**Background**

Households with hard floors and low rugs want their daily sweeping and wiping done while they are out. Our range has no machine for them. We need a robot vacuum cleaner that also wipes with a damp cloth and fits under ordinary furniture. We will build 50,000 a year.

**Goals**

- Suction of 3,000 Pa, with an average draw of 42 W at full suction.
- 110 minutes of cleaning in a quiet mode.
- Carry 0.27 kg of water and at least 250 ml of dust. The user takes both out together, without lifting the robot.
- Drive at 0.25 m/s or more, cross 18 mm door thresholds and climb 12 degree ramps.
- Sweep right up to a wall on at least one side.
- Map a flat and find its way in the dark. Notice a touch anywhere across the front, and stop at stairs.
- Hair comes off the brush without tools.

**Constraints**

- It turns on the spot between chair legs 400 mm apart; soft bristles may brush against them.
- It passes under furniture with 110 mm of clearance.
- Dry mass is 3.2 kg at most.
- The battery is 14.4 V, like the rest of the range.
- It charges within 6 hours on our existing dock: 19 V, 0.6 A, through two upward contacts 72 mm apart, about 50 mm behind the robot's foremost point.
- No dripping while it stands parked with a full tank.
- Indoor use among dust, hair and wet floors. Household appliance safety to IEC 60335-2-2.
- Factory cost is 80 euro at most, for a shelf price near 250 euro.

The designer's answer:

**What a 400 mm gap leaves**

Turning on the spot decides the plan. A square body 330 mm wide sweeps its diagonal, 467 mm, and jams between the chair legs. A round one of 330 mm with its axle 10 mm behind the middle sweeps 2 x 176 = 352 mm. I take the round plan, with the front half as a bumper.

Finding the way in the dark rules out a camera alone, so a scanning lidar goes on top. It must see over the cover. With the body at 80 mm, its cap stands at 100 mm. I buy the lidar complete, because our volume doesn't pay for optics of our own.

**Dust and water in one drawer**

The user takes out both at once without lifting the robot, so I put them in one drawer at the rear, 176 mm wide. A tank under the bin is the obvious alternative. The plan there is about 15,300 mm², so 270 ml stands 18 mm deep, and the tank would reach past z 32. That blocks half of the dust inlet, which lies at z 24.5 to 39.5. So the dust chamber stands in front, and the tank wraps behind it and along its right side.

The fan could ride in the drawer, close to the filter. Its volute alone would take 56 ml there, and it would need power contacts beside water. I stand it at the front left instead. A flat duct leads over the brush to it, and a second one brings the exhaust back to a grille on the left. Two 4 mm foam frames, squeezed to 2.7 mm by the latched drawer, seal the joints that open.

At 27,000 rpm the 49 mm impeller has a tip speed of 69 m/s. Then 1.2 x 69² = 5,700 Pa, so 3,000 Pa asks for a pressure coefficient of 0.53, which suits a closed radial impeller.

**Getting over the threshold**

With the tank full the robot weighs about 30 N. I estimate the dry centre of mass at y 12; the water moves it to about y -1. The two tyres then carry 28 N, or 14 N each, if the mop carries nothing.

On an 18 mm edge, a 68 mm wheel has a lever of √(34² - 16²) = 30 mm, so it needs 14 x 0.030 = 0.42 N m. The ramp needs less: 30 x sin 12° x 0.034 / 2 = 0.11 N m a wheel. A 50 mm wheel would meet the edge at a slope of 24/7 instead of 30/16, which asks almost twice the grip. So I keep 68 mm, with two staggered rows of tread blocks to catch the edge.

A brushed 370 motor for 12 V and 6,000 rpm makes 12 / 628 = 0.019 N m per ampere. Its driver allows 0.6 A, and three 12:48 stages make 64:1, so 0.73 N m before losses; I count on 0.5. The continuous rating at the wheel is 0.16 N m, enough for the ramp; the step draws on the 0.5 N m peak. At 80 rpm the robot runs at 0.28 m/s. At the peak the last mesh carries 0.5 / 0.0192 = 26 N on 5 mm of module 0.8 tooth, about 22 MPa at the pinion's root. Acetal and nylon gears alternate through the train, so like never runs on like.

A bought gear motor on a separate arm would be simpler to draw. The cost aim decides against it: I make the gear case itself the swing arm, in glass-filled nylon, and save a bracket. The arm drops 26 degrees, which lowers the wheel 29 mm. A tension spring of about 9 N pulls 50 mm above the pivot, and the tyre runs 62 mm behind it, so the spring presses with 7 N. The dry robot is heavier than that and rests on the arms' upper stops.

The nose clears the edge because the bumper ends 21.6 mm above the floor and a 45 degree ramp follows it. The caster's fork has 30 degree runners, which lift its 18 mm roller over the edge. Two skids, 4.8 mm off the floor, then hand the edge to the brush guard at 4.3 mm.

**Brushes, water and cloth**

The roller is 40 mm in diameter with 148 mm blades. It sits in a tray that floats on its own pivots, joined to the bay by a silicone bellows. A belt of 16:40 and gears of 12:36 make 7.5:1. The 0.05 N m that I allow for the roller at 1,100 rpm is 5.8 W, against the 14 W of its motor. Two pinch latches release the guard, and the roller lifts out by hand.

The side brush stands at x 107 and sweeps a radius of 59 mm, to x 166. The bumper's side is at 165. With a screw in the shaft, hair wound under the hub would need a screwdriver. So two tongues in the hub snap into a groove in the shaft. Each takes about 4.4 N to spring 0.2 mm aside; on 45 degree flanks that makes a pull of about 16 N.

A small pump feeds four 1 mm jets above the mop plate. The 4 mm cloth has 3.5 mm of room, so it is lightly pressed. A full tank has 0.6 kPa of head; a 7 kPa check valve after the pump holds it.

**Energy and leads**

Quiet cleaning at 20 W for 110 minutes takes 36.7 Wh. Four 2,600 mAh cells in series would give 14.4 x 2.6 = 37.4 Wh, only 2 % over, which aged cells won't have. I take 3,000 mAh cells of the same size: 14.4 x 3.0 = 43.2 Wh, 18 % over. At 42 W they last 62 minutes. The fan takes 24 W of that and leaves 18 W for everything else.

The main board lies at the front, with fifteen plugs along its edges. Two plugs fit each other's header only where their pin-out is the same. Leads to the lidar, keys and bumper have service loops, so they are plugged in with the top or bumper held off. The wheel leads end 30 mm from the arm pivots, so they move only 13 mm.

**How it is made and put together**

At 50,000 a year nearly every plastic piece is injection moulded. The cost aim makes most of them ABS with 2 mm walls, driven together with thread-forming screws, and makes one chassis tub carry wheels, brushes, fan, board and battery. The bumper takes the knocks and is PC-ABS. Gaskets are die-cut foam. Motors, fan, pump, lidar and pack are bought.

Sensors and water parts go into the chassis first, then the brush module, wheels, fan, ducts and board, nearly all from above. The drawer slides in from behind. The top is built separately and closed with ten screws from below. Bumper, battery, side brush and mop follow. The battery comes out from below with a screwdriver, the side brush by hand; a wheel module needs the top off, which I accept.

**Against the brief**

- Turning in 400 mm: met, 352 mm.
- Height under 110 mm: met, 100 mm. A rail between 81 and 100 mm up strikes the turret, which has no switch; only the accelerometer feels it. If it misses a slow push in the test, the cap needs a switch.
- Dry mass: met at an estimated 2.8 kg against 3.2 kg, to be weighed.
- Dust: met, 150 x 49.5 x 40 mm, about 290 ml against 250 ml.
- Water: 5,390 mm² x 57.5 mm is 310 ml. Draft, sloping floor and lid take about 14 ml, and the filler's collar traps 9 ml of air under the lid. That leaves about 287 ml filled level, to be measured. A filter 40 mm wide would push the wall to the dust chamber 3 mm back and cost 154 x 3 x 57 mm, or 26 ml: 261 ml would be a miss. So the filter is 37 mm wide.
- Both out together without lifting: met.
- 3,000 Pa and 42 W: to be tested. The power budget allows the 24 W fan, but its rating is just 3,000 Pa, so any leak, or a pack under 14.4 V, leaves it short. It needs a fan with some pressure in hand.
- 14.4 V: met.
- 110 minutes: to be tested. On paper 18 % is left over, so the cells may lose 15 % of their charge with age. But the 20 W hold only 5 W for both brushes, and I allow the roller alone 5.8 W at its shaft. So the quiet mode must turn it slower, and its draw has to be measured.
- Charging: 3.0 / 0.57 is 5.3 hours plus the tail, about 5.8 hours. To be tested, as the tail is a guess. The plates stand 72 mm apart, 50 mm behind the front.
- Speed: met, 0.28 m/s against 0.25 m/s.
- 18 mm threshold: to be tested. The nose clears it and the peak torque is there. Grip and run-up are open, and so is the side brush's hub, which hangs 3.6 mm above the floor. The edge asks a grip of 30/16 = 1.9, about twice what rubber gives, and a run-up at 0.28 m/s lifts only 4 mm. So the tread blocks must hook the edge; if they slip, they must be deeper.
- 12 degree ramp: torque met, 0.11 of 0.16 N m, if cloth and brushes drag with less than 3 N, which has to be measured. With a full tank the caster is nearly unloaded and the tail may settle on the mop, to be tested.
- Wall edge: to be tested. On the right the bristles reach only about 1 mm past the bumper, so the robot must run almost touching the wall.
- Mapping in the dark: to be tested.
- Touch across the front: the bumper and its two switches cover it, to be tested at slanting angles.
- Stairs: four sensors watch the front and sides. None looks behind, so the controller lets it reverse only over ground just covered. To be tested.
- Hair without tools: met on the roller, and on the side brush with a pull of about 16 N. Whether its hub then holds at a threshold has to be tested.
- Dripping: the valve holds the tank, but the 1.5 ml in the drip trough can still run out. To be tested. So the controller stops the pump 2 minutes before the robot docks. A tankful over 110 minutes is 2.6 ml a minute, so the cloth can give off about 5 ml by then, which leaves room for the trough's water.
- Dust, hair and wet floors: to be tested over the machine's life.
- IEC 60335-2-2: to be tested. The fused supply and screwed battery door are there for it.
- 80 euro: not costed. Bought units, mouldings and assembly have to be priced before release. ABS, brushed motors, the gear case as arm and the single tub serve it.

design.py (build123d, millimetres) builds the pieces and their assembly, and ends with product, the parts list, where each made piece names the folder of its shop programs. Its other words: bodies: what moves as one, the first standing still; joins: how the copies of a body hold; joints: a tree, each at 0 in the pose drawn; stops: copies that meet at the end of a range; couples: gears, screws, belts and cables; followers: pushed along until they touch; rolls: how it runs on the floor; springs: their two ends; cables: drawn only; order: each copy with the way it comes from, and how far; show: about six seconds of the product at work; along: threaded on before the wire is fixed; bends: pressed aside as the other moves; in_place: wound, tied or threaded where it sits; limbs: a latch, tab or flap that bends as part of its piece; yearly: how many are made in a year; spec: the ratings, loads, sizes and flows of such a product; drives: what moves each axis; tools: tool points with their payload. Part 1 of 4:

FILE: design.py
"""Round lidar robot vacuum and mop. x to its right, y forward, z up; the origin is on the floor under the body's centre."""
import math
from functools import cache

from build123d import *


# Moulding
WALL, THIN = 2, 1.6
DRAFT, DEEP_DRAFT = 1, 0.6
SHUT_OFF = 3  # slope of the faces on which cavity and core shut
COVE, RIB_COVE = 1, 0.8  # radius of the inside corners between walls, and of those at ribs and thin walls
GATE_ROOM = 0.8  # for the vestige of a gate, which stands 0.5 proud at most
PLAY, BARB = 0.2, 0.7  # running fit of moulded pieces; depth of a snap hook
PRESS = 0.08  # it only centres: each pressed piece is also keyed, knurled or shut in between shoulders
PILOT, CLEAR, BOSS = 2.3, 3.2, 6.6  # for 2.9 thread-forming screws
SMALL_PILOT, SMALL_CLEAR, SMALL_BOSS = 1.75, 2.4, 5.2  # for 2.2 thread-forming screws
DIRECTOR_W, DIRECTOR_H, DIRECTOR_SLOPE = 0.8, 0.4, 38  # ridge that melts in an ultrasonic weld

# Body
BODY_R, FRONT_R = 164, 156  # rear half; front half, behind the bumper
NOTCH = 158.5  # x + y along the slanted faces behind the bumper's ends
UNDER, FLOOR, SEAM, CEILING, DECK, TOP = 10, 12, 24, 74, 76, 80  # heights
FLAT_R = 149  # where the underside starts to rise
RAMP_R, RAMP_Y = 152, -8  # foot and centre of the 45 degree ramp that lifts the nose onto a 20 mm step
SKID_X, SKID_Y, SKID_Z, SKID_R = 68, (14.5, 16, 36), 4.2, 2  # each side: heel, corner and toe of the skids before the brush guard
COVER_R, COVER_FRONT_R, BEVEL, BLEND = 163, 152, 4.5, 6
PANEL_W, PANEL_Y, PANEL_T = 162, 18, 2  # PANEL_Y: centre of its rear curve
PANEL_GATE = (0, 72)  # in its back, over a hole in the cover
KEY_L, KEY_W, KEY_Y, KEY_PITCH = 47, 19, 97, 28
KEY_GAP, KEY_STROKE = 0.25, 0.25  # over the switches, and theirs
KEY_TRAVEL = KEY_GAP + KEY_STROKE
LIGHT_D, LIGHT_Y = 2, 115
TOWERS = [(24, 144.5), (104, 104), (149, -14), (127, -87), (102, -113)]  # shell screws, each side
TOWER_TOP, TOWER_SEAT = 62, 59
COVER_SCREWS = [(112, 86), (149, -32), (112, -98)]  # each side
COVER_BOSS_Z, RIB, RIB_TOP = 70, 1.4, 19
VENT_Y, VENT_Z, VENT_PITCH, VENT_ROW, VENT_L, VENT_H = -57.5, 36.5, 9, 4.4, 7.4, 2.8  # grilles: exhaust on the left, cooling on the right
VENT_COLUMNS, VENT_ROWS = 3, 8
VENT_FOAM, VENT_FOAM_R, VENT_ANGLE = (39, 38, 5), 156.8, -25

# Turret and lidar
LIDAR = (0, 20)
CAP_D, DISC_D, DISC_T = 74, 69, 0.5
CAP_TOP, CAP_SKIRT, CAP_POST_R = 100, 92, 33.3
CAP_POST_D, CAP_POST_TAPER = 6.9, 3  # at the skirt, where a blow on the cap bends them most
HEAD_D, LIDAR_Z, LIDAR_BELT_Z = 56, 65, 70.5
LIDAR_EARS = [(27, 48), (26, -18)]  # each side
LIDAR_C, LIDAR_PULLEYS, LIDAR_CORD = 45, (10, 50), 1.5  # centre distance, pitch diameters, belt
FENCE_X, FENCE_Z = 32, 68  # ribs that keep the leads off the belt

# Bumper
BUMPER_R, BUMPER_Y, BUMPER_END = 165, 1, 3.5  # radius, its centre, y of the ends
LIP_R, LIP_Y, LIP_END, LIP_BEVEL = 153.5, 2.5, 10, 1.5  # inner edge of the top rim
BUMPER_LOW, BUMPER_TOP, BUMPER_WALL, BUMPER_TRAVEL = 21.6, 80.5, 2.2, 3.5
LIP_Z = 78.8  # underside of the rim: it passes over the cover's bevel, with 4 mm of room for a hit from the side
GLIDE_X, GLIDE_Y, GLIDE_W, GLIDE_TOP = (153, 157.5), 14, 2.6, LIP_Z - 0.5  # ribs of the frame on which the rim's ends slide
STOP_W = 2.4  # shoulders under the pegs: in a slanting hit they land on the chassis and spare the switches
TAB, TAB_W, TAB_T, SLEEVE_D = (66, 128), 13, 2, 6  # slotted tabs
WINDOW_W, WINDOW_Z, WINDOW_H = 104, 48, 16  # infrared window
WALL_EYE = (34, 48)  # y and z of the wall sensor
BUMP_SWITCH, BUMP_SWITCH_Z = (84, 113), 24.5
SWITCH_PRESSED = 5.3  # from a D2F-L's holes to its lever at each stop: the last of its operating positions, 6.8 +-1.5
STRIP_SOCKET_X, STRIP_SOCKET_Y = 37, 151
LEAF_L, LEAF_W, LEAF_T, LEAF_R, LEAF_TAB = 92, 7, 0.5, 2, 8  # bumper spring
LEAF_Y, LEAF_Z, LEAF_SCREW_Y = 158, 34, 148.5  # its front face, the seat of its tab, its screw

# Wheel modules; places are (y, z), sizes along the axle are x on the right side
WHEEL_D, WHEEL_W, WHEEL_X, RIM_D, TREADS = 68, 17, 110, 58, 20
AXLE, PIVOT, DROP = (-10, 34), (52, 20), 26
GEAR_LINE = 10  # slope of the line from axle to motor
PINION_Z, GEAR_Z, SHIFT = 12, 48, 0.35  # teeth and profile shift of all three stages
MODULES = (0.8, 0.7, 0.5)  # from the axle to the motor: 64 to 1
STATIONS = [sum(MODULES[:k]) * (PINION_Z + GEAR_Z) / 2 for k in range(4)]
CASE_X, CASE_FLOOR, CASE_RIM, LID_T = 119.5, 121.5, 133.5, 1.8
GEAR_X, GEAR_L, GEAR_PIN, GEAR_PIN_L = 122.5, 10.2, 2, 16
PINION_X, PINION_L, SHAFT_PRESS = GEAR_X + 0.3, 5, 0.02
FIRST_STEP, SECOND_STEP, OUTPUT_STEP = 4.4, 5.8, 5.2  # where each gear's wheel meets its pinion or hub
OUTPUT_GATE, THRUST_D, PIN_THRUST_D = (4.9, 0), 7.2, 3.6  # the gears' gates lie outside the faces that their hubs run on
CASE_SCREWS = [(-35, 34), (30, 17), (56, 31)]
AXLE_D, AXLE_AF, AXLE_HEAD, AXLE_L, AXLE_POINT = 4.95, 8, 2.5, 31, 0.5
AXLE_SEAT_D, HUB_X = 4.5, WHEEL_X - WHEEL_W / 2  # the seat is stepped down, so that its knurl passes the bush
WHEEL_SHAFT, BRUSH_SHAFT, SIDE_SHAFT = (2, 0.6), (2.3, 0.75), (4, 1.5)  # motor shafts: diameter, and from the axis to the flat
HINGE_D, HINGE_L, HINGE_X, HINGE_PLAY, SLEEVE_END = 4, 61, 80.2, 0.1, 101.2
DOWEL_ROOM = 0.7  # over the end of an ISO 2338 pin, whose length is +-0.5
TYRE_GAP = 1.5  # to the edge of the floor's opening
HORN, HORN_R, HORN_T, FINGER_X, FINGER_TOP = (56, 70), 3.2, 3, 124, 67  # spring lever on the gear case
HOOD_X, HOOD_Y, BULGE = (98, 140.4), (-49.5, 66), (80.5, 23.6)  # wheel cover
HOOD_WALL, HOOD_TOP, HUMP_TOP = 1.8, 61.3, 71.3
HOOD_EARS = [(86, 70), (145, 30), (136, -54)]
ANCHOR_Y, ARM_SPRING_D, ARM_SPRING_WIRE = -36, 7, 0.7

# Caster
CASTER, TRAIL, CASTER_D, FORK_D, WELL_TOP = (0, 120), 6, 18, 37, 28
STEM_D, STEM_Z, STEM_L, STEM_BOSS_TOP = 4.95, 20.5, 22.5, 40
FORK_LOW, CASTER_AXLE_L, RUNNER_SLOPE = 6, 35, 30
STEM_HEAD, CLIP_GROOVE = (8, 1.5), (4, 0.65)  # diameter and height
CLIP_D, CLIP_WIRE = 5.6, 0.5  # grip ring: it closes into the groove when the caster is pushed in or pulled out

# Brush module; places are (y, z)
ROLLER, ROLLER_D, CORE_D, CORE_X = (-20, 20), 40, 22, (-81, 71.5)
SLOT_R, SLOT_W, CHEVRON, BLADE_X = 9, 1.6, 2.5, (-79, 69)
CORE_BORE, CORE_TAPER = 16, 0.55
FEET, FOOT_PITCH, FOOT_L = 6, 25, 5  # barbed feet of each blade and strip, which lock inside the core
FOOT_DEPTH, FOOT_NOSE, FOOT_STEM, FOOT_WING = 6, 2.8, 1.4, 0.6  # a bristle strip's feet are anchors with two wings
CHAMBER_R, TRAY_X, TRAY_Z, FLANGE_W = 21.5, (-85, 73), 6.5, 28
TRAY_PIVOT, TRAY_PIN, TRAY_ARMS = (30, 22), 4, (-68, 20)
SAG, FLOAT = 1.2, 5.7  # degrees that the tray drops and rises from a level floor
SADDLES, CLAMP_PITCH = (TRAY_ARMS[0] - 4.6, TRAY_ARMS[1] + 4.6), 11
SADDLE_TOP = TRAY_PIVOT[1] + TRAY_PIN / 2 + PLAY / 2
MOUTH_X, MOUTH_Z, MOUTH_Y = (-38, 26), (22, 42), -52
THROAT_Y, THROAT_NECK, THROAT_RIM = -66.8, 4.2, 6.2  # seat of its flange; how far neck and flange stand round the mouth
GUARD_T, GUARD_HOOKS, CATCH_Z = 2.2, (-54, 48), 17
PINCH_W, PINCH_CATCH, PINCH_Z, PINCH_REACH = 10, 13, (3, 22), 6.5  # the guard's two pinch latches
TRAY_STOPS = (-36, 45)
GUARD_PEGS = [(x, ROLLER[0] + FLANGE_W - 2.2) for x in (-30, 0)]
DRIVE_LINE, DRIVE_MODULE, DRIVE_TEETH = 50, 0.6, (12, 36)
BELT_PITCH, BELT_TEETH, BELT_W, BELT_X, PULLEY_TEETH, BELT_C = 2, 55, 6, 87, (16, 40), 25.87  # GT2
IDLER_C = DRIVE_MODULE * sum(DRIVE_TEETH) / 2
DRIVE_RIM, IDLER_PIN_L = 91.3, 18
DRIVE_SCREWS = [(-46.5, 10.5), (6.5, 10.5), (-31, 44.5)]  # case to tray
DRIVE_LID_SCREWS = [(-37, 20), (9.5, 24), (-19, 50.5)]
DOG = 6  # square on the roller's end

# Side brush
TUFT_R, TUFT_ANGLE, TUFT_W = 58, 86, 3.3
SIDE_BRUSH, TUFTS, TUFT_OFFSET = (107, 84), 2, 12  # the tufts trail, and sweep out to the bumper's side
SIDE_MOTOR_Z, TUFT_Z, TUFT_ROOT, TUFT_START, TUFT_BEND = 20, 6.5, 3, 4, 18.2
SIDE_SHAFT_END, SIDE_GROOVE = 6, 14.7  # heights of the shaft's end, and of the groove that holds the hub
TUFT_TIP_H, TUFT_PRESS, TUFT_FREE = 1.6, 0.2, 2  # drawn as the floor bends them; free, the tips stand so much lower
TUFT_TIP_Z = TUFT_TIP_H / 2 - TUFT_PRESS

# Air
FAN, FAN_TURN, FAN_Z, FAN_TOP, FAN_MOTOR_D = (-56, 92), 110, 33, 53.5, 34
DUCT_W, DUCT_Z, DUCT_TOP, DUCT_END, DUCT_RIM = 33, 55.5, 69, -66.3, 2.4
DUCT_EARS = [(-33.5, 62), (-78.5, -57)]
GASKET_T, GASKET_GAP = 3, 2.1  # foam at the fan's eye and outlet, free and squeezed
BIN_GASKET_T, BIN_GASKET_GAP = 4, 2.7  # foam in front of the latched drawer, free and squeezed
EXHAUST_REAR = [(-96.8, 22.5), (-96.8, -46), (-101.5, -50.8), (-160, -50.8), (-144, -86.5), (-91, -64.3), (-74, -45)]  # plan of its tall part
EXHAUST_FRONT = [(-74, 2), (-52, 26), (-52, 48.9), (-58.5, 66.7), (-77.3, 59.9), (-72, 45.3), (-79, 36), (-79, 22.5)]  # of the part under the duct
EXHAUST_SADDLE = [(-46, FAN_Z), (9, FAN_Z), (-4, 49.3), (-33, 49.3)]  # (y, z): its floor climbs over the brush tray
EXHAUST_SEAM, EXHAUST_TOP, EXHAUST_LAP, EXHAUST_EARS = 52, DUCT_TOP + THIN, 0.9, [(-33.5, 42), (-97, -73.5)]

# Drawer: dust bin and water tank
BAY_X, BAY_Y, BAY_WALL = 88, -68, 2.6
BIN_Y, BIN_TOP, DRAWER_TRAVEL, OVERTRAVEL = -69, 71.5, 170, 0.5  # it is pushed a little past its place for the latch to rise
BIN_GATE, GATE_GROOVE = (0, -115), (8, 0.6)  # under the bin; width and depth of the groove in the bay's floor that its vestige runs in
DUST_X, DUST_Y, DUST_R = (-86.2, 66.2), (-122.7, -70.8), 4  # mouth of the dust chamber
SEAL_W, SEAL_H, SEAL_PRESS = 3.2, 3.2, 0.4  # lip seals of lid and filter frame
FILTER_Z, FILTER_AT, FILTER_L, FILTER_W, FILTER_T = 54, (-8, -98.5), 112, 37, 8
MESH_T, FOAM_T = 0.3, 2
FILTER_KEY, FILTER_KEY_H = 4.2, 5  # turned round, the frame stands with its key on a rib of the bin
LID_HINGE, LID_OPEN, KNUCKLE_R, LID_PIN = (-65.6, 70.5), 271, 3, (2.5, 10)  # open, the lid hangs against the bin's front
LID_LUGS, LID_EARS = ((-86, -81.5), (66.9, 62.4)), ((-81.3, -75.8), (62.2, 56.7))  # outer and inner x of the knuckles
LATCH_Y, LATCH_Z, LATCH_FLOOR, LATCH_TRAVEL, LATCH_SPRING_Y, LATCH_NOSE = -148.6, 57.3, 44, 2.8, -155.5, 4
LATCH_BASE, LATCH_PLAY = 11.8, 0.1  # guided at its base by the well, and under its nose by the tank's lid
FILLER, MAGNET, MAGNET_SIZE = (-45, -141), (57, -80), (8, 4)
BIN_SENSOR_Z = FILTER_Z - 4.5  # below the magnet, where its field passes through the sensor's face
PULL_TAB, PULL_TURN, SCOOP, SCOOP_SIZE = (21, 8), 11, (-20.5, -137.3), (29, 14.4, 5)  # the plug's tab, and the finger scoop under its end
WATER_X, WATER_Y, WATER_Z, PUMP_X = 77, -59.5, (19, 28), 96  # tank valve, water line, its two levels
PUMP_EAR = (PUMP_X + 7, WATER_Y - 11)
VALVE_L, ELBOW_STEM = 10, 22  # the stem passes the valve's lips by 2 mm
DRIP_X, DRIP_TOP, DRIP_HOLES, DRIP_D = (-60, 66), 15, (-54, -18, 18, 54), 1  # the pump runs in bursts, which fill all four jets
MOP_X, MOP_R, MOP_HOOK, MOP_CATCH = 106, 147, (98, -98), 16
MOP_Z, CLOTH_T = 3.5, 4  # the plate presses the cloth's pile onto the floor
MOP_FRONT, MOP_FOOT, GUTTER_Y = -53.5, -62, -70.5  # top and foot of the ramp at its front; rear wall of the gutter under the jets
MOP_RIBS, MOP_PORTS, MOP_PORT_Y = (-72, -36, 0, 36, 72), (9, 27, 48, 70, 92), -66.5  # the ports, each side, wet the cloth from above
MOP_PEG, MOP_PEG_D, MOP_PEG_TOP = (98, -81.5), 4, 24
TAPES, TAPE_SIZE, HOOK_T, LOOP_T = [(-54, -88), (54, -88), (0, -128)], (56, 16), 0.8, 1.2  # hook-and-loop tape

# Electrics
BATTERY, BATTERY_SIZE, BATTERY_ROOF = (27, 61), (70, 38, 37), 51
PLUG_WELL, BATTERY_SOCKET, SOCKET_Z = (75.5, 59), (68, 48), (38, 60)  # the pack's plug, beside it behind the door
DOOR, DOOR_SCREWS = (-23, 77, 38, 84), [(-16, 46), (70, 77)]
BOARD_Z, BOARD_T, KEY_BOARD_Z = 56, 1.6, 67.4
BOARD_OUTLINE = [(-24, 58), (76, 58), (76, 118), (46, 138), (-24, 138)]
BOARD_POSTS = [(-18, 65), (72, 65), (54, 108), (-11, 131)]
KEY_BOARD, KEY_SCREWS, KEY_HOLE, KEY_PLUG = (-18, 18, 85, 119), [(12, 109), (-12, 88.2)], 2.7, (7, 88.6)
PLUG_SERIES = {"PH": (2, 4.5, 8), "ZH": (1.5, 3.5, 5.6), "PicoBlade": (1.25, 3.2, 5.7)}  # pitch, width, and height with the plug in it
PLUGS = {  # on the main board: series, pins, place, turn; two are alike only where their pin-out is the same
    "lidar": ("ZH", 4, (-7.5, 62), 0), "keys": ("PH", 6, (7, 62), 0), "roller": ("PH", 2, (19.5, 62), 0), "bin": ("ZH", 3, (33, 62), 0),
    "pump": ("ZH", 2, (60, 62), 0), "right wheel": ("PH", 8, (72, 80), 90), "side brush": ("PH", 2, (72, 94.5), 90),
    "right sensors": ("ZH", 8, (72, 108.5), 90), "speaker": ("PicoBlade", 2, (-20, 74), 90), "left wheel": ("PH", 8, (-20, 88), 90),
    "fan": ("PH", 4, (-20, 104), 90), "left sensors": ("ZH", 8, (-20, 120), 90), "charge": ("PH", 3, (2, 134), 0),
    "bumper": ("ZH", 6, (STRIP_SOCKET_X, 134), 0)}
PLUG_KINDS = {f"{series} plug {pins}-pin": (series, pins) for series, pins in sorted({kind[:2] for kind in PLUGS.values()})}
POWER_PLUG, POWER_PLUG_OUT = (47, BOARD_OUTLINE[0][1]), 9  # mouth of the Micro-Fit header for the pack, and how far its plug stands out
POWER_PEG_D, POWER_PEG_Y = 3, 4.6  # the header's peg, behind its mouth
CLIFFS, CLIFF_TURNS, CLIFF_SIZE, CLIFF_Z = [(44, 135), (146, 10)], (-18, -90), (18, 8, 11), 15  # each side
PLATE, PLATE_W, PLATE_T, PLATE_R, PLATE_LEG = (36, 116), 16, 0.5, 1.5, (5, 8)  # charging plates
SPEAKER, SPEAKER_D = (-117, -68), 28

SIDE = Plane.YZ.location  # for pieces that are moulded along the axles: their x, y, z are the robot's y, z, x
BACK = Plane.XZ.location  # their x, y, z are the robot's x, z, -y


# ---------------------------------------------------------------- sketches and features

def polar(r, angle, at=(0, 0)):
    return at[0] + r * math.cos(math.radians(angle)), at[1] + r * math.sin(math.radians(angle))


def lean(height, draft=DRAFT):
    return height * math.tan(math.radians(draft))


def pairs(places):
    return [(side * x, y) for side in (1, -1) for x, y in places]


def rect(x0, x1, y0, y1, r=0):
    with BuildSketch() as sketch:
        with Locations(((x0 + x1) / 2, (y0 + y1) / 2)):
            RectangleRounded(abs(x1 - x0), abs(y1 - y0), r) if r else Rectangle(abs(x1 - x0), abs(y1 - y0))
    return sketch.face()


def outline(*points, r=0):
    """A polygon through points that run anticlockwise."""
    with BuildSketch() as sketch:
        Polygon(*points, align=None)
        if r:
            fillet(sketch.vertices(), r)
    return sketch.face()


def hull(circles, inset=0):
    """The outline of a band round circles (x, y, r) that run anticlockwise."""
    circles = [(x, y, r - inset) for x, y, r in circles]
    ways = [math.degrees(math.atan2(b[1] - a[1], b[0] - a[0]) - math.acos((a[2] - b[2]) / math.dist(a[:2], b[:2])))
            for a, b in zip(circles, circles[1:] + circles[:1])]
    with BuildSketch() as sketch:
        with BuildLine():
            for k, (x, y, r) in enumerate(circles):
                start, end, after = ways[k - 1], ways[k], circles[(k + 1) % len(circles)]
                ThreePointArc(*(polar(r, a, (x, y)) for a in (start, start + (end - start) % 360 / 2, end)))
                Line(polar(r, end, (x, y)), polar(after[2], end, after))
        make_face()
    return sketch.face()


def slot(length, width, at=(0, 0), turn=0):
    with BuildSketch() as sketch:
        with Locations(at):
            SlotOverall(length, width, rotation=turn)
    return sketch.face()


def hexagon(across):
    return outline(*(polar(across / math.sqrt(3), 60 * k) for k in range(6)))


def pad(sketch, z0, z1, draft=DRAFT):
    """The sketch at z0, extruded to z1; its sides lean in by the draft."""
    with BuildPart() as feature:
        extrude(sketch, abs(z1 - z0), dir=(0, 0, 1), taper=draft)
    return Pos(0, 0, z0) * (feature.solid() if z1 > z0 else feature.solid().mirror(Plane.XY))


def block(x0, x1, y0, y1, z0, z1, r=0, draft=DRAFT):
    return pad(rect(x0, x1, y0, y1, r), z0, z1, draft)


def box(x0, x1, y0, y1, z0, z1, r=0):
    return block(x0, x1, y0, y1, z0, z1, r, 0)


def post(d, z0, z1, at=(0, 0), draft=DRAFT):
    """A round boss or core of diameter d at z0, which leans in toward z1."""
    base, height = Plane((*at, z0), z_dir=(0, 0, z1 - z0)), abs(z1 - z0)
    return Solid.make_cone(d / 2, d / 2 - lean(height, draft), height, base) if draft else Solid.make_cylinder(d / 2, height, base)


def pin(d, z0, z1, at=(0, 0)):
    return post(d, z0, z1, at, 0)


def pilot(d, mouth, bottom, at=(0, 0)):
    """A cored hole for a thread-forming screw or a pin, d at its mouth."""
    return post(d, mouth, bottom, at, 0.5)


def turned(*profile, at=(0, 0)):
    """A profile of (r, z) points, revolved about z."""
    with BuildPart() as feature:
        with BuildSketch(Plane.XZ):
            Polygon(*profile, align=None)
        revolve(axis=Axis.Z)
    return Pos(*at) * Rot(0, 0, -90) * feature.solid()


def ring(outer, inner, z0, z1, at=(0, 0)):
    return turned((inner / 2, z0), (outer / 2, z0), (outer / 2, z1), (inner / 2, z1), at=at)


def d_shaft(size, z0, z1, grow=0):
    """A shaft with a flat, or the hole for it."""
    d, flat = size
    return trimmed(pin(d + grow, z0, z1), box(-d, flat + grow / 2, -d, d, -99, 99))


def stack(section, *levels):
    """Straight slopes between the sections section(size) at the levels (size, z)."""
    return Solid.make_loft([(Pos(0, 0, z) * section(size)).outer_wire() for size, z in levels], ruled=True)


def both(*features):
    return [*features, *(f.mirror(Plane.YZ) for f in features)]


def many(places, piece):
    return [place * piece for place in places]


def join(*features):
    add(list(features))


def cut(*features):
    add(list(features), mode=Mode.SUBTRACT)


def trimmed(feature, within=None, less=()):
    with BuildPart() as result:
        add(feature)
        if within:
            add(within, mode=Mode.INTERSECT)
        if less:
            cut(*less)
    return result.part


def merged(*features):
    with BuildPart() as result:
        join(*features)
    return result.part


def level_edges(shape, z):
    return [edge for edge in shape.edges() if all(abs((edge @ t).Z - z) < 0.001 for t in (0, 0.4, 1))]


def rounded(feature, z, r=COVE):
    """The feature with its edges at the height z rounded."""
    with BuildPart() as result:
        add(feature)
        fillet(level_edges(result.part, z), r)
    return result.part


def domed(feature, rim, r=COVE):
    """The feature with all its corners rounded but those of its open end, at the height rim."""
    normals = {}
    with BuildPart() as result:
        add(feature)
        for face in result.faces():
            for edge in face.edges():
                normals.setdefault(edge, []).append(face.normal_at(edge @ 0.5))
        fillet([edge for edge, n in normals.items() if n[0].get_angle(n[-1]) > 10 and abs(edge.center().Z - rim) > 0.001], r)
    return result.part


def standing(feature, ground, r=COVE):
    """A wall, rib or boss with a radius round its foot, where it leaves the ground."""
    with BuildPart() as result:
        add(ground)
        add(feature)
        fillet(result.edges(Select.NEW), r)
        cut(ground)
    return result.part


def footed(feature, z, r=COVE):
    """The same on a level floor at z, or under it."""
    way = math.copysign(1, feature.center().Z - z)
    return standing(feature, box(-300, 300, -300, 300, z - way * r / 20, z - way * 20), r)


def join_coved(*features, under=TOP):
    """Joins the features, with a radius wherever they meet the piece under the given height."""
    join(*features)
    fillet([edge for edge in edges(Select.NEW) if edge.center().Z < under], COVE)


def gear(module, teeth, shift):
    """Involute spur teeth, 20 degrees; a pinion has a tooth on the x axis, a wheel a gap."""
    pitch = module * teeth / 2
    base, root, tip = pitch * math.cos(math.radians(20)), pitch + module * (shift - 1.25), pitch + module * (shift + 0.95)
    involute = lambda r: math.tan(math.acos(base / r)) - math.acos(base / r)
    thick = module * (math.pi / 2 + 2 * shift * math.tan(math.radians(20)) - 0.09)
    half = lambda r: math.degrees(thick / 2 / pitch + involute(pitch) - involute(max(r, base)))
    low = base if base - root > 0.2 * module else root
    radii = (low, (low + tip) / 2, tip)
    edges = []
    for k in range(teeth):
        a = 360 / teeth * (k + (shift < 0) / 2)
        up, down = [polar(r, a - half(r)) for r in radii], [polar(r, a + half(r)) for r in radii[::-1]]
        edges += [Edge.make_three_point_arc(*up), Edge.make_line(up[-1], down[0]), Edge.make_three_point_arc(*down)]
        gap = [polar(r, b) for r, b in ((low, a + half(low)), (root, a + half(low)), (root, a + 360 / teeth - half(low)),
                                        (low, a + 360 / teeth - half(low)))]
        edges += [Edge.make_line(p, q) for p, q in zip(gap, gap[1:]) if math.dist(p, q) > 1e-6]
    return Face(Wire(edges))


def hook(z0, catch, width=10, thick=1.2, ramp=BARB, lead=0.3):
    """A snap arm that stands on z0 behind y = 0; its barb points to +y and bears at the height catch, on a ramp that lets go, or square."""
    tilt, tip = lean(catch - z0), catch + 2.6 + 2 * lead
    side = outline((-thick - tilt, z0), (-tilt, z0), (0, catch), (BARB, catch + ramp), (BARB, catch + BARB + 0.4), (-lead, tip), (-thick + 0.1, tip))
    return trimmed(SIDE * pad(side, -width, width, 0), block(-width / 2, width / 2, -5, 5, z0, tip + 1, draft=SHUT_OFF))


def hook_window(z0, catch, width=10, ramp=BARB):
    """The opening under a barb, through which the mould forms it; it tapers with the hook."""
    tilt, half = lean(catch - z0), width / 2 + lean(3, SHUT_OFF)
    side = outline((-tilt, z0 - 3), (2.4, z0 - 3), (BARB, catch + ramp), (0, catch), (-tilt, z0))
    return trimmed(SIDE * pad(side, -width, width, 0), block(-half, half, -5, 5, z0 - 3, catch + 3, draft=SHUT_OFF))


def director(shape, inset, rim):
    """The energy director of a lid: a ridge along shape(inset, z0, z1, draft), whose crest stands on the rim."""
    return trimmed(shape(inset - DIRECTOR_W / 2, rim + DIRECTOR_H, rim, DIRECTOR_SLOPE),
                   less=[shape(inset + DIRECTOR_W / 2, rim + DIRECTOR_H, rim, -DIRECTOR_SLOPE)])


# ---------------------------------------------------------------- shell

def plan(rear, front, z0, z1, inset=0, bevel=()):
    """The body's plan: a front and a rear half, each revolved from its profile, with a slanted face at each side between them;
    bevel is the width and height of a chamfer along the top of those faces."""
    reach = NOTCH - inset * math.sqrt(2)
    with BuildPart() as behind:
        add(pad(outline((12 - reach, 12), (-200 - reach, -200), (200 + reach, -200), (reach - 12, 12)), z0, z1, DRAFT if abs(z1 - z0) > 3 else 0))
        if bevel:
            top = behind.faces().sort_by(Axis.Z)[-1]
            chamfer(top.edges(), *bevel, reference=top)
    solid = lambda profile: turned((0, profile[0][1]), *profile, (0, profile[-1][1]))
    return merged(solid(front), trimmed(solid(rear), behind.part))


def hood_outline(z0, z1, inset=0, draft=DEEP_DRAFT):
    """A wheel cover's plan, with the bulge for the motor."""
    (x0, y0), (x1, y1) = (HOOD_X[0] + inset, HOOD_Y[0] + inset), (HOOD_X[1] - inset, HOOD_Y[1] - inset)
    bx, by = BULGE[0] + inset, BULGE[1] + inset
    with BuildSketch() as sketch:
        Polygon((x0, y0), (x1, y0), (x1, y1), (bx, y1), (bx, by), (x0, by), align=None)
        nook, *outer = sketch.vertices().sort_by_distance((x0, by, 0))
        fillet(outer, 5 - inset)
        fillet(sketch.vertices().sort_by_distance(nook)[0], 1.5 + inset)
    return pad(sketch.face(), z0, z1, draft)


def hinge_pads(z0, z1):
    return [block(x - 1.6, x + 1.6, PIVOT[0] - 4, PIVOT[0] + 4, z0, z1, 1) for x in (HINGE_X - 0.1, HINGE_X + HINGE_L - 0.1)]


def hinge_seat():
    return SIDE * pin(HINGE_D + 0.02, HINGE_X - 0.15, HINGE_X + HINGE_L + 0.15, PIVOT)


def cliff_places():
    return [Location((side * x, y, CLIFF_Z), (0, 0, side * turn)) for side in (1, -1) for (x, y), turn in zip(CLIFFS, CLIFF_TURNS)]


@cache
def bay_room():
    top, (x, y), (wide, deep) = CEILING + 4, BIN_GATE, GATE_GROOVE
    flare = lean(top - FLOOR, DEEP_DRAFT)
    return merged(domed(block(-BAY_X - flare, BAY_X + flare, -220, BAY_Y + flare, top, FLOOR, draft=DEEP_DRAFT), top),
                  block(x - wide / 2, x + wide / 2, -200, y + wide / 2 + OVERTRAVEL, FLOOR, FLOOR - deep, 3, 30))


def mouth_outline(grow):
    return rect(MOUTH_X[0] - grow, MOUTH_X[1] + grow, MOUTH_Z[0] - grow, MOUTH_Z[1] + grow, WALL + grow)


def nose_ramp(inset):
    """What the ramp takes off the front of the underside."""
    foot = RAMP_R - inset * math.sqrt(2)
    cone = turned((0, UNDER - 1), (foot - 1, UNDER - 1), (foot + SEAM - UNDER, SEAM), (0, SEAM), at=(0, RAMP_Y))
    return trimmed(box(-200, 200, 20, 200, UNDER - 1, SEAM), less=[cone])


def skid():
    """It lifts the body on a threshold's edge, and hands the edge on to the brush guard's chamfer."""
    (heel, corner, toe), root = SKID_Y, UNDER + 0.5
    with BuildSketch() as side:
        Polygon((heel, root), (corner, SKID_Z), (toe, root), align=None)
        fillet(side.vertices().sort_by(Axis.Y)[0], SKID_R)
    return trimmed(SIDE * pad(side.face(), SKID_X - WALL, SKID_X + WALL, 0), block(SKID_X - WALL / 2, SKID_X + WALL / 2, 0, 2 * toe, root, 0))


def bay_ports(reach):
    """The throat's window, the seat of its flange, and the water elbow's hole in the bay's front wall."""
    return [BACK * pad(mouth_outline(THROAT_NECK), -BAY_Y - BAY_WALL - 0.3, reach, 0),
            BACK * pad(mouth_outline(THROAT_RIM + 0.1), -THROAT_Y, reach, 0),
            BACK * pin(4.1, -BAY_Y - BAY_WALL - 0.3, reach, (WATER_X, WATER_Z[0]))]


def battery_bay(wall, top):
    """The room for the pack and its plug, or that room with its wall."""
    (x, y), (length, width, _), grow = BATTERY, BATTERY_SIZE, 0.8 + wall
    x0, x1, y0, y1 = x - length / 2 - grow, x + length / 2 + grow, y - width / 2 - grow, y + width / 2 + grow
    wx, wy = PLUG_WELL[0] + wall, PLUG_WELL[1] + wall
    return rounded(pad(outline((x0, y0), (wx, y0), (wx, wy), (x1, wy), (x1, y1), (x0, y1), r=1.8 + wall), FLOOR - 1, top, DEEP_DRAFT), top, COVE + wall / 2)


@cache
def chassis_ground():
    """The floor with the nose's ramp; it lies a little under the tub's inside."""
    foot, low = RAMP_R + WALL * (1 - math.sqrt(2)), FLOOR - 0.15
    return rounded(turned((0, 0), (foot + 50, 0), (foot + 50, low + 50), (foot, low), (0, low), at=(0, RAMP_Y)), low, 1.5)


@cache
def chassis_skin():
    skin = plan([(FLAT_R + 1, UNDER), (BODY_R, SEAM - 2), (BODY_R, SEAM)], [(FLAT_R, UNDER), (FRONT_R - 0.1, 17), (FRONT_R, SEAM)], SEAM, UNDER)
    return trimmed(skin, less=[nose_ramp(0)])


def make_chassis():
    by, bw = BATTERY[1], BATTERY_SIZE[1]
    length, width, _ = CLIFF_SIZE
    room = plan([(FLAT_R + 0.2, FLOOR), (BODY_R - WALL, SEAM - 1), (BODY_R - WALL, SEAM)],
                [(FLAT_R - 0.8, FLOOR), (FRONT_R - WALL - 0.1, 17.8), (FRONT_R - WALL, SEAM)], SEAM, UNDER, WALL)
    root, pocket_top, tab_boss = FLOOR - 1, SEAM, SEAM + 10.6
    cored = [(at, BOARD_Z) for at in BOARD_POSTS[:3]] + [(at, DUCT_TOP - WALL) for at in DUCT_EARS] + [(at, EXHAUST_SEAM - WALL) for at in EXHAUST_EARS]
    saddles = [(x, TRAY_PIVOT[0] + side * CLAMP_PITCH / 2) for x in SADDLES for side in (1, -1)]
    with BuildPart() as chassis:
        add(pin(2 * BODY_R + 10, UNDER, SEAM))
        cut(trimmed(room, less=[nose_ramp(WALL)]))
        # drawer bay
        walls = block(-BAY_X - BAY_WALL, BAY_X + BAY_WALL, -BODY_R, BAY_Y + BAY_WALL, root, CEILING - 0.3, COVE + BAY_WALL, DEEP_DRAFT)
        join_coved(trimmed(walls, turned((0, root), (BODY_R - WALL - 0.1, root), (BODY_R - WALL - 1.4, CEILING), (0, CEILING))), under=SEAM - 3)
        # towers for the shells' screws
        tower = lambda at: post(11.4, root, TOWER_TOP, at, DEEP_DRAFT)
        join_coved(*map(tower, pairs([TOWERS[0], *TOWERS[2:]])))
        join(*both(standing(tower(TOWERS[1]), chassis_ground())))
        cut(bay_room())
        # wheel wells
        ears = [merged(post(7.4, root, PIVOT[1], at), pad(slot(7, 3.4, polar(3.2, turn, at), turn), root, PIVOT[1]))
                for at, turn in zip(HOOD_EARS, (270, 180, 90))]
        rim = trimmed(standing(hood_outline(root, SEAM, -0.15, DRAFT), chassis_ground()), box(0, 200, -200, 200, root, PIVOT[1]))
        curb = trimmed(merged(rim, *hinge_pads(root, PIVOT[1]), *ears),
                       less=[rounded(hood_outline(PIVOT[1], FLOOR - 0.05, HOOD_WALL, DRAFT), FLOOR - 0.05)])
        join(*both(curb, block(98.6, 100.9, PIVOT[0] - 5, HOOD_Y[1] - 1, root, PIVOT[1])))
        # battery bay, caster well, side brush pocket, fan seat, bumper tab pockets
        join(footed(battery_bay(WALL, BATTERY_ROOF + THIN), FLOOR + WALL),
             block(BOARD_POSTS[1][0] - 3.4, BOARD_POSTS[1][0] + 3.4, PLUG_WELL[1] + 0.5, BOARD_POSTS[1][1], root, BATTERY_ROOF + THIN,
                   draft=DEEP_DRAFT),
             box(DOOR[0] - WALL, DOOR[1] + WALL, DOOR[2] - WALL, DOOR[3] + WALL, root, FLOOR + WALL, 6),
             footed(rounded(post(FORK_D + 7.4, root, WELL_TOP + WALL, CASTER), WELL_TOP + WALL, COVE + WALL), FLOOR),
             footed(post(9.4, WELL_TOP, STEM_BOSS_TOP, CASTER), WELL_TOP + WALL),
             standing(post(30.4, root, SIDE_MOTOR_Z + 10, SIDE_BRUSH), chassis_ground()),
             footed(post(FAN_MOTOR_D + 8.6, root, FAN_Z - 3, FAN), FLOOR),
             *both(trimmed(footed(block(TAB[0] - TAB_W / 2 - 3, TAB[0] + TAB_W / 2 + 3, TAB[1] - 13.5, 160, root, pocket_top + WALL, 3), FLOOR),
                           less=[ring(2 * BODY_R + 60, 2 * (FRONT_R - WALL - 0.3), SEAM, TOP)])))
        # bosses
        join(*(footed(post(8.4, root, top, at, DRAFT), FLOOR) for at, top in cored), post(BOSS + 0.2, WELL_TOP + 1, BOARD_Z, BOARD_POSTS[3], DEEP_DRAFT),
             *(post(12.6, root, FLOOR + 4, at) for at in DOOR_SCREWS), *(post(BOSS, FLOOR + 3, SEAM + 1, at) for at in DOOR_SCREWS),
             *(post(BOSS, pocket_top + 1, tab_boss, at) for at in pairs([TAB])), post(BOSS, root, LEAF_Z, (0, LEAF_SCREW_Y)),
             *(post(SMALL_BOSS + 0.4, root, SADDLE_TOP, at) for at in saddles),
             *(block(x - 1.8, x + 1.8, TRAY_PIVOT[0] - CLAMP_PITCH / 2, TRAY_PIVOT[0] + CLAMP_PITCH / 2, root, SADDLE_TOP) for x in SADDLES))
        # floor ribs
        across = [(-BULGE[0] - 1, SADDLES[0], TRAY_PIVOT[0]), (TRAY_ARMS[0] + 6, TRAY_ARMS[1] - 6, TRAY_PIVOT[0]),
                  (SADDLES[1], BULGE[0] + 1, TRAY_PIVOT[0]),
                  *((side * (BAY_X + 1.5), side * TOWERS[3][0], TOWERS[3][1]) for side in (1, -1))]
        along = [(-45, 18, FAN[1] - 17), (0, 15, by - bw / 2), (55, 18, by - bw / 2), (0, by + bw / 2, CASTER[1] - FORK_D / 2)]
        join(*(footed(block(x0, x1, y - RIB / 2, y + RIB / 2, root, RIB_TOP), FLOOR, RIB_COVE) for x0, x1, y in across),
             *(footed(block(x - RIB / 2, x + RIB / 2, y0, y1, root, RIB_TOP), FLOOR, RIB_COVE) for x, y0, y1 in along))
        # seats of switches, sensors, speaker and water parts
        sx, sy = BUMP_SWITCH
        join(*both(block(sx - 5.5, sx + 5.5, sy - 1.5, sy + 1.5, root, BUMP_SWITCH_Z),
                   *(pin(2, BUMP_SWITCH_Z, BUMP_SWITCH_Z + 3, (sx + dx, sy)) for dx in (-3.25, 3.25))),
             *(place * block(-length / 2 - 1.6, length / 2 + 1.6, -width / 2 - 1.6, width / 2 + 1.6, root - CLIFF_Z, 3, 1.5)
               for place in cliff_places()),
             *both(block(MOP_HOOK[0] + 0.05, MOP_HOOK[0] + 2.2, MOP_HOOK[1] - 6, MOP_HOOK[1] + 6, FLOOR, MOP_CATCH)),
             pin(SPEAKER_D + 3.2, root, FLOOR + 3, SPEAKER),
             box(DRIP_X[0], DRIP_X[1], WATER_Y - 3.6, WATER_Y + 3.6, root, DRIP_TOP, 3),
             *(block(x - 1, x + 1, WATER_Y - 9.6, WATER_Y + 9.6, root, FLOOR + 5) for x in (PUMP_X + 12, PUMP_X + 22)),
             post(SMALL_BOSS + 0.4, root, FLOOR + 7, PUMP_EAR),
             *both(box(52, 58, BIN_Y + OVERTRAVEL - lean(BIN_TOP - FLOOR - 4, DEEP_DRAFT), BAY_Y + 1, root, FLOOR + 4)))
        cut(trimmed(pin(2 * BODY_R + 60, UNDER - 1, SEAM), less=[chassis_skin()]))
        join(*both(footed(skid(), UNDER, RIB_COVE)))
        # openings and pockets from below
        cut(*both(box(HUB_X - TYRE_GAP, HOOD_X[1] - 2.2, HOOD_Y[0] + 2.2, PIVOT[0] - 1, UNDER - 1, FLOOR + COVE, 2)),
            box(TRAY_X[0] - 10.5, DRIVE_RIM + 5, ROLLER[0] - 32.5, ROLLER[0] + 33, UNDER - 1, FLOOR + 1, 2),
            *(box(x - PINCH_W - 1.5, x + PINCH_W + 1.5, ROLLER[0], ROLLER[0] + FLANGE_W + PINCH_REACH + 1.5, UNDER - 1, FLOOR + 1, 2) for x in GUARD_HOOKS),
            battery_bay(0, BATTERY_ROOF),
            box(DOOR[1] - 1, DOOR[1] + GATE_ROOM, BATTERY[1] - 4, BATTERY[1] + 4, UNDER - 1, FLOOR),  # for the door's gate, and a fingernail
            box(*DOOR, UNDER - 1, FLOOR, 4), *(pin(9.4, root, FLOOR + 2.2, at) for at in DOOR_SCREWS),
            rounded(post(FORK_D + 3.4, UNDER - 1, WELL_TOP, CASTER), WELL_TOP),
            rounded(post(26.4, UNDER - 1, SIDE_MOTOR_Z - WALL, SIDE_BRUSH), SIDE_MOTOR_Z - WALL),
            *both(rounded(block(TAB[0] - TAB_W / 2 - 1, TAB[0] + TAB_W / 2 + 1, TAB[1] - 11.5, 170, UNDER - 1, pocket_top, 1.5), pocket_top)),
            *(post(7.6, UNDER - 1, TOWER_SEAT, at, DEEP_DRAFT) for at in pairs(TOWERS)),
            *(post(5.2, UNDER - 1, top - 11, at, DEEP_DRAFT) for at, top in cored))
        # pockets from above
        cut(post(25.6, SIDE_MOTOR_Z + 11, SIDE_MOTOR_Z, SIDE_BRUSH), rounded(post(FAN_MOTOR_D + 4.1, FAN_Z - 2, FLOOR, FAN, DEEP_DRAFT), FLOOR),
            block(FAN[0] + 10, FAN[0] + 25, FAN[1] - 4, FAN[1] + 4, FAN_Z, FLOOR + 1),
            *(pin(BOSS, TOWER_TOP - 1, TOWER_TOP, at) for at in pairs(TOWERS)), *both(hinge_seat()),
            *(SIDE * pad(slot(12, TRAY_PIN + PLAY, (TRAY_PIVOT[0], TRAY_PIVOT[1] + 6 - TRAY_PIN / 2 - PLAY / 2), 90), x - 3, x + 3, 0)
              for x in SADDLES),
            *(place * box(-length / 2 - 0.05, length / 2 + 0.05, -width / 2 - 0.1, width / 2 + 0.1, 0, 4) for place in cliff_places()),
            pin(SPEAKER_D + 0.3, FLOOR + 1, FLOOR + 4, SPEAKER), pin(SPEAKER_D - 4, FLOOR, FLOOR + 1, SPEAKER),
            box(DRIP_X[0] + THIN, DRIP_X[1] - THIN, WATER_Y - 2, WATER_Y + 2, FLOOR, DRIP_TOP, 1.4),
            box(PUMP_X, PUMP_X + 25, WATER_Y - 7 - PLAY, WATER_Y + 7 + PLAY, FLOOR + 2, FLOOR + 6),
            block(FAN[0] - DUCT_W / 2 - DUCT_RIM - 1, FAN[0] + DUCT_W / 2 + DUCT_RIM + 1, BAY_Y - 2, BAY_Y + 4, CEILING, DUCT_Z - DUCT_RIM - 0.6),
            *(block(x0, x1, BAY_Y - 2, BAY_Y + 4, CEILING, LID_HINGE[1] - KNUCKLE_R - 1)
              for x0, x1 in ((-BAY_X - 0.5, FAN[0]), (LID_EARS[1][1] - 1, LID_LUGS[1][0] + 2.5))))
        # holes
        cut(*(pin(CLEAR, TOWER_SEAT, TOWER_TOP, at) for at in pairs(TOWERS)),
            *(pilot(PILOT, top, top - 9.5, at) for at, top in cored), pilot(PILOT, BOARD_Z, WELL_TOP + 6, BOARD_POSTS[3]),
            *(pilot(PILOT, PIVOT[1], root + 0.3, at) for at in pairs(HOOD_EARS)), *(pilot(PILOT, FLOOR + 2.2, SEAM + 1, at) for at in DOOR_SCREWS),
            *(pilot(PILOT, pocket_top, tab_boss, at) for at in pairs([TAB])), pilot(PILOT, LEAF_Z, FLOOR + 6, (0, LEAF_SCREW_Y)),
            *(pilot(SMALL_PILOT, SADDLE_TOP, FLOOR + 1, at) for at in saddles), pin(SMALL_PILOT, FLOOR + 1, FLOOR + 7, PUMP_EAR),
            pin(STEM_D + PLAY, WELL_TOP, STEM_BOSS_TOP, CASTER), post(CLIP_D + 0.4, WELL_TOP, WELL_TOP + 1.2, CASTER, 25),
            pin(7.2, SIDE_MOTOR_Z - WALL, SIDE_MOTOR_Z, SIDE_BRUSH),
            *(pin(CLEAR, SIDE_MOTOR_Z - WALL, SIDE_MOTOR_Z, polar(8.5, a, SIDE_BRUSH)) for a in (0, 180)),
            Pos(*BATTERY_SOCKET) * box(-5.05, 5.05, -5, 5, BATTERY_ROOF, BATTERY_ROOF + THIN),  # panel cut-out of a Micro-Fit 3.0 plug
            *(place * block(0.9 - length / 2, length / 2 - 0.9, 0.9 - width / 2, width / 2 - 0.9, UNDER - CLIFF_Z, 0, 2) for place in cliff_places()),
            *(pin(2.4, UNDER, FLOOR, polar(r, 360 * k / n, SPEAKER)) for r, n in ((0, 1), (4.4, 6), (8.8, 12)) for k in range(n)),
            *(pin(DRIP_D, UNDER, FLOOR, (x, WATER_Y)) for x in DRIP_HOLES), *(pin(MOP_PEG_D + 0.1, UNDER, FLOOR, at) for at in pairs([MOP_PEG])),
            *both(box(MOP_HOOK[0] - 2.6, MOP_HOOK[0] + 0.05, MOP_HOOK[1] - 5.4, MOP_HOOK[1] + 5.4, UNDER, FLOOR)),
            *both(*(box(PLATE[0] - PLATE_LEG[0] / 2 - 0.1, PLATE[0] + PLATE_LEG[0] / 2 + 0.1, PLATE[1] + side * (PLATE_W / 2 - 1.05),
                        PLATE[1] + side * PLATE_W / 2, UNDER, FLOOR) for side in (1, -1))),
            *bay_ports(-BAY_Y + 1))
    return chassis.part


def frame_plan(inset):
    top, drawn_in = DECK - inset, lean(DECK - inset - SEAM)
    return plan([(BODY_R - inset, SEAM), (BODY_R - inset - drawn_in, top)], [(FRONT_R - inset, SEAM), (FRONT_R - inset - drawn_in, top)], SEAM, top,
                inset)


@cache
def frame_room():
    return frame_plan(WALL)


def frame_notches():
    """Openings in the side wall's lower edge for the bumper's pegs, spring and lead."""
    return [*both(block(BUMP_SWITCH[0], BUMP_SWITCH[0] + 8, 118, 140, SEAM, SEAM + 7, draft=2 * SHUT_OFF)),
            block(-6.5, 6.5, 150, 160, SEAM, LEAF_Z + 2, draft=SHUT_OFF),
            block(STRIP_SOCKET_X - 8, STRIP_SOCKET_X + 8, 142, 160, SEAM, WINDOW_Z + 8, draft=SHUT_OFF)]


def drawer_opening():
    return block(-BAY_X - 1.1, BAY_X + 1.1, -200, -100, SEAM, CEILING, draft=DEEP_DRAFT)


def vents():
    return [SIDE * pad(slot(VENT_L, VENT_H, (VENT_Y - VENT_PITCH * (k + row % 2 / 2), VENT_Z + VENT_ROW * row)), 132, 170, 0)
            for row in range(VENT_ROWS) for k in range(VENT_COLUMNS)]


def cap_posts():
    return [polar(CAP_POST_R, 45 + 90 * k, LIDAR) for k in range(4)]

def make_upper_frame():
    """Side wall and deck."""
    with BuildPart() as frame:
        add(frame_plan(0))
        join_coved(*both(block(*GLIDE_X, GLIDE_Y - GLIDE_W / 2, GLIDE_Y + GLIDE_W / 2, SEAM, GLIDE_TOP, draft=DEEP_DRAFT)))
        cut(domed(frame_room(), SEAM), drawer_opening(), *frame_notches())
        cut(*both(*vents()))
        hanging = [*(post(BOSS, CEILING + 1, TOWER_TOP - 1, at) for at in pairs(TOWERS)),
                   *(post(9.8, CEILING + 1, COVER_BOSS_Z - WALL, at) for at in pairs(COVER_SCREWS)),
                   *(post(BOSS, CEILING + 1, LIDAR_Z + WALL, at) for at in pairs(LIDAR_EARS)),
                   *(post(SMALL_BOSS, CEILING + 1, KEY_BOARD_Z + BOARD_T, at) for at in KEY_SCREWS),
                   *both(block(FENCE_X, FENCE_X + RIB, LIDAR[1] - LIDAR_C - 13, LIDAR[1] + 20, CEILING + 1, FENCE_Z)),
                   *(block(x - 1.1, x + 1.1, ROLLER[0] - 6, ROLLER[0] + 5, CEILING + 1, 48.5) for x in TRAY_STOPS)]  # upper stops of the brush tray
        join(*(footed(feature, CEILING, RIB_COVE) for feature in hanging))
        join_coved(post(HEAD_D + 4.6, CEILING + 1, TOP + 1, LIDAR))  # dust collar round the lidar's head
        cut(*(pin(5.6, DECK, DECK + COVE, at) for at in cap_posts()))
        cut(*(pilot(PILOT, TOWER_TOP - 1, CEILING, at) for at in pairs(TOWERS)), *(pin(PILOT, LIDAR_Z, DECK, at) for at in pairs(LIDAR_EARS)),
            *(post(BOSS + 0.4, DECK, COVER_BOSS_Z, at) for at in pairs(COVER_SCREWS)),
            *(pin(CLEAR, COVER_BOSS_Z - WALL, COVER_BOSS_Z, at) for at in pairs(COVER_SCREWS)),
            *(pin(SMALL_PILOT, KEY_BOARD_Z, DECK, at) for at in KEY_SCREWS), *(pin(SMALL_CLEAR, CEILING, DECK, at) for at in cap_posts()),
            post(HEAD_D + 2.2, CEILING, TOP + 1, LIDAR), pad(slot(KEY_PITCH + 13, 12, (0, KEY_Y)), CEILING, DECK, 0),
            pin(LIGHT_D + 0.4, CEILING, DECK, (0, LIGHT_Y)),
            box(-8, 8, latch_faces(CEILING)[0], LATCH_Y + 1, CEILING, DECK))
    return frame.part


def panel_outline(grow=0):
    with BuildSketch() as sketch:
        with Locations((0, PANEL_Y + 100)):
            SlotCenterToCenter(200, PANEL_W + 2 * grow, rotation=90)
        Circle(COVER_FRONT_R - BEVEL + grow, mode=Mode.INTERSECT)
        fillet([v for v in sketch.vertices() if v.Y > 100], 1)
    return sketch.face()


def make_top_cover():
    inner, edge = TOP - WALL, DECK + 1
    ribs = [ring(2 * r + 1.2, 2 * r, DECK, inner) for r in (105, 132)] + [Rot(0, 0, a) * box(-0.6, 0.6, -145, -60, DECK, inner)
        for a in (-100, -60, -20, 20, 60, 100)]
    with BuildPart() as cover:
        add(plan([(COVER_R, DECK), (COVER_R, edge), (COVER_R - BEVEL, TOP)],
                 [(COVER_FRONT_R, DECK), (COVER_FRONT_R, edge), (COVER_FRONT_R - BEVEL, TOP)], DECK, TOP, bevel=(BEVEL, TOP - edge)))
        fillet(cover.edges().group_by(Axis.Z)[-1].filter_by(GeomType.CIRCLE), BLEND)
        hollow = plan([(COVER_R - 4, DECK), (COVER_R - 4, inner)], [(COVER_FRONT_R - 4, DECK), (COVER_FRONT_R - 4, inner)], DECK, inner, 4)
        cut(trimmed(hollow, less=[pad(panel_outline(WALL), DECK, inner, 0), *ribs]))
        join(*(post(BOSS, inner + 0.5, COVER_BOSS_Z, at) for at in pairs(COVER_SCREWS)))
        cut(pad(panel_outline(), TOP - PANEL_T, TOP, 0), pin(CAP_D - 1, DECK, TOP, LIDAR),
            pad(slot(KEY_L + 4 + 2 * GATE_ROOM, KEY_W + 4 + 2 * GATE_ROOM, (0, KEY_Y)), DECK, TOP, 0),
            pin(2 * (LIGHT_D + GATE_ROOM), DECK, TOP, (0, LIGHT_Y)), pin(8, DECK, TOP, PANEL_GATE),
            *(pin(PILOT, COVER_BOSS_Z, inner + 0.3, at) for at in pairs(COVER_SCREWS)))
    return cover.part


def make_panel():
    with BuildPart() as panel:
        extrude(panel_outline(-PLAY), PANEL_T)
        cut(pin(CAP_D - 1, 0, PANEL_T, LIDAR), pad(slot(KEY_L + 2 * PLAY, KEY_W + 2 * PLAY, (0, KEY_Y)), 0, PANEL_T, 0),
            pin(LIGHT_D + 0.1, 0, PANEL_T, (0, LIGHT_Y)))
    return panel.part


def make_key_pad():
    """A rocker: its flange bears on the panel's underside at z = 0, and two feet in its middle stop it on the deck."""
    with BuildPart() as keys:
        extrude(slot(KEY_L, KEY_W), PANEL_T + 0.6)
        fillet(keys.edges().group_by(Axis.Z)[-1], 0.4)
        extrude(slot(KEY_L + 4, KEY_W + 4), -1)
        join(box(-1, 1, -KEY_W / 2 - 1.5, KEY_W / 2 + 1.5, KEY_TRAVEL - WALL, -1))
        cut(pad(slot(KEY_L - 3.2, KEY_W - 3.2), KEY_TRAVEL - WALL, 0.8, 0))
        with GridLocations(KEY_PITCH, 0, 2, 1):
            add(post(3, 1, KEY_GAP - 4))  # plungers
    return keys.part


def make_light_pipe():
    with BuildPart() as pipe:
        add(turned((0, -7), (LIGHT_D / 2 - 0.1, -7), (LIGHT_D / 2, -1.2), (LIGHT_D, -1.2), (LIGHT_D, 0), (LIGHT_D / 2, 0), (LIGHT_D / 2, PANEL_T),
                   (0, PANEL_T)))
    return pipe.part


def make_turret_cap():
    r = CAP_D / 2
    with BuildPart() as cap:
        add(turned((0, CAP_TOP - 2.3), (r - 3, CAP_TOP - 2.3), (r - 2, CAP_TOP - 3.3), (r - 1.9, CAP_SKIRT), (r, CAP_SKIRT), (r - 0.1, CAP_TOP - 1.8),
                   (DISC_D / 2 + 0.6, CAP_TOP), (DISC_D / 2 + 0.1, CAP_TOP), (DISC_D / 2 + 0.1, CAP_TOP - DISC_T), (0, CAP_TOP - DISC_T)))
        with PolarLocations(CAP_POST_R, 4, 45):
            join(post(CAP_POST_D + 2 * lean(CAP_TOP - 2 - CAP_SKIRT, DEEP_DRAFT), CAP_TOP - 2, CAP_SKIRT, draft=DEEP_DRAFT),
                 post(CAP_POST_D, CAP_SKIRT, DECK, draft=CAP_POST_TAPER))
            cut(pilot(SMALL_PILOT, DECK, TOP + 2), post(3, CAP_TOP - DISC_T, TOP + 4, draft=2))
    return cap.part


def make_cap_disc():
    with BuildPart() as disc:
        with BuildSketch():
            Circle(DISC_D / 2)
        extrude(amount=DISC_T)
    return disc.part


# ---------------------------------------------------------------- bumper

def bumper_radius(z):
    return BUMPER_R - lean(z - BUMPER_LOW, DEEP_DRAFT)


def bumper_band(outer, inner, z0, z1):
    """A band that follows the bumper's wall; outer and inner are depths under its face."""
    return turned((bumper_radius(z0) - inner, z0), (bumper_radius(z0) - outer, z0), (bumper_radius(z1) - outer, z1), (bumper_radius(z1) - inner, z1),
                  at=(0, BUMPER_Y))


@cache
def bumper_room():
    inner = bumper_radius(LIP_Z - 1.6) - BUMPER_WALL
    return turned((0, BUMPER_LOW), (BUMPER_R - BUMPER_WALL, BUMPER_LOW), (inner, LIP_Z - 1.6), (inner - 1.2, LIP_Z - 0.4), (LIP_R - 3, LIP_Z),
                  (0, LIP_Z), at=(0, BUMPER_Y))


def behind_bumper(z0, z1):
    """All that lies behind its ends."""
    low, high = ((BUMPER_END + lean(z - BUMPER_LOW, DEEP_DRAFT), z) for z in (z0, z1))
    return SIDE * pad(outline((-200, z0), low, high, (-200, z1)), -200, 200, 0)


def window_opening(grow=0):
    return BACK * box(-WINDOW_W / 2 - grow, WINDOW_W / 2 + grow, WINDOW_Z - WINDOW_H / 2 - grow, WINDOW_Z + WINDOW_H / 2 + grow, -140, -180, 5 + grow)


def eye_opening(grow=0):
    return SIDE * pad(slot(22 + 2 * grow, 9 + 2 * grow, WALL_EYE, 90), 150, 180, 0)


def tab_blank():
    tx, ty = TAB
    return trimmed(pad(hull([(tx, ty, TAB_W / 2 - 0.5), (tx, ty + 30, TAB_W / 2)]), BUMPER_LOW, BUMPER_LOW + 3, 0),
                   SIDE * pad(outline((ty - 8, BUMPER_LOW), (ty + 32, BUMPER_LOW), (ty + 32, BUMPER_LOW + TAB_T + 0.3),
                                      (ty - 8, BUMPER_LOW + TAB_T - 0.2)), 0, 100, 0))


def make_bumper():
    (tx, ty), shoulder, above = TAB, BUMPER_TOP - 2.5, BUMPER_TOP + 1
    peg_x, peg_z, peg_tip = BUMP_SWITCH[0] + 4, BUMP_SWITCH_Z + 2.9, BUMP_SWITCH[1] + SWITCH_PRESSED + BUMPER_TRAVEL
    body = turned((0, BUMPER_LOW), (BUMPER_R, BUMPER_LOW), (bumper_radius(shoulder), shoulder), (BUMPER_R - 1.4, BUMPER_TOP - 0.8),
                  (BUMPER_R - 3.4, BUMPER_TOP), (0, BUMPER_TOP), at=(0, BUMPER_Y))
    inside = bumper_band(1, 60, BUMPER_LOW, DECK)
    tab = trimmed(tab_blank(), less=[pad(slot(SLEEVE_D + BUMPER_TRAVEL, SLEEVE_D, (tx, ty + BUMPER_TRAVEL / 2), 90), 0, 30, 0)])
    peg = BACK * block(peg_x - 1.5, peg_x + 1.5, peg_z - 2.2, peg_z + 2.2, -145, -peg_tip)
    stop = trimmed(BACK * block(peg_x - STOP_W / 2, peg_x + STOP_W / 2, BUMPER_LOW - 1, peg_z, -145, -peg_tip),
                   less=[pin(2 * FRONT_R, 0, TOP, (0, BUMPER_TRAVEL))])
    with BuildPart() as bumper:
        add(body)
        cut(bumper_room(), turned((0, DECK), (LIP_R, DECK), (LIP_R, BUMPER_TOP - 0.6), (LIP_R + 2 * LIP_BEVEL, BUMPER_TOP + 0.6), (0, above), at=(0, LIP_Y)))
        cut(behind_bumper(0, above),
            *both(pad(outline((LIP_R - 2, 0), (BUMPER_R - 3.4, 0), (BUMPER_R - 3.4, BUMPER_END + 1), (LIP_R - 2, LIP_END + 1)), LIP_Z - 1.2, above, 0)))
        join(*both(*(trimmed(feature, inside) for feature in (tab, peg, stop))))
        cut(window_opening(), eye_opening())
    return bumper.part


def make_bumper_window():
    """Infrared-passing pane with a flange behind the wall"""
    low, high = WINDOW_Z - WINDOW_H, WINDOW_Z + WINDOW_H
    with BuildPart() as window:
        join(trimmed(bumper_band(0, BUMPER_WALL, low, high), window_opening(-PLAY)),
             trimmed(bumper_band(BUMPER_WALL, BUMPER_WALL + 1.1, low, high), window_opening(2)))
    return window.part


def make_bumper_sleeve():
    with BuildPart() as sleeve:
        add(turned((CLEAR / 2, 0), (5.5, 0), (5.5, 1.5), (SLEEVE_D / 2 - PLAY / 2, 1.5), (SLEEVE_D / 2 - PLAY / 2, 4.2), (CLEAR / 2, 4.2)))
    return sleeve.part


LEAF_DROP = 2 * LEAF_T + LEAF_R + 1  # from the tab's top to the leaf's upper edge
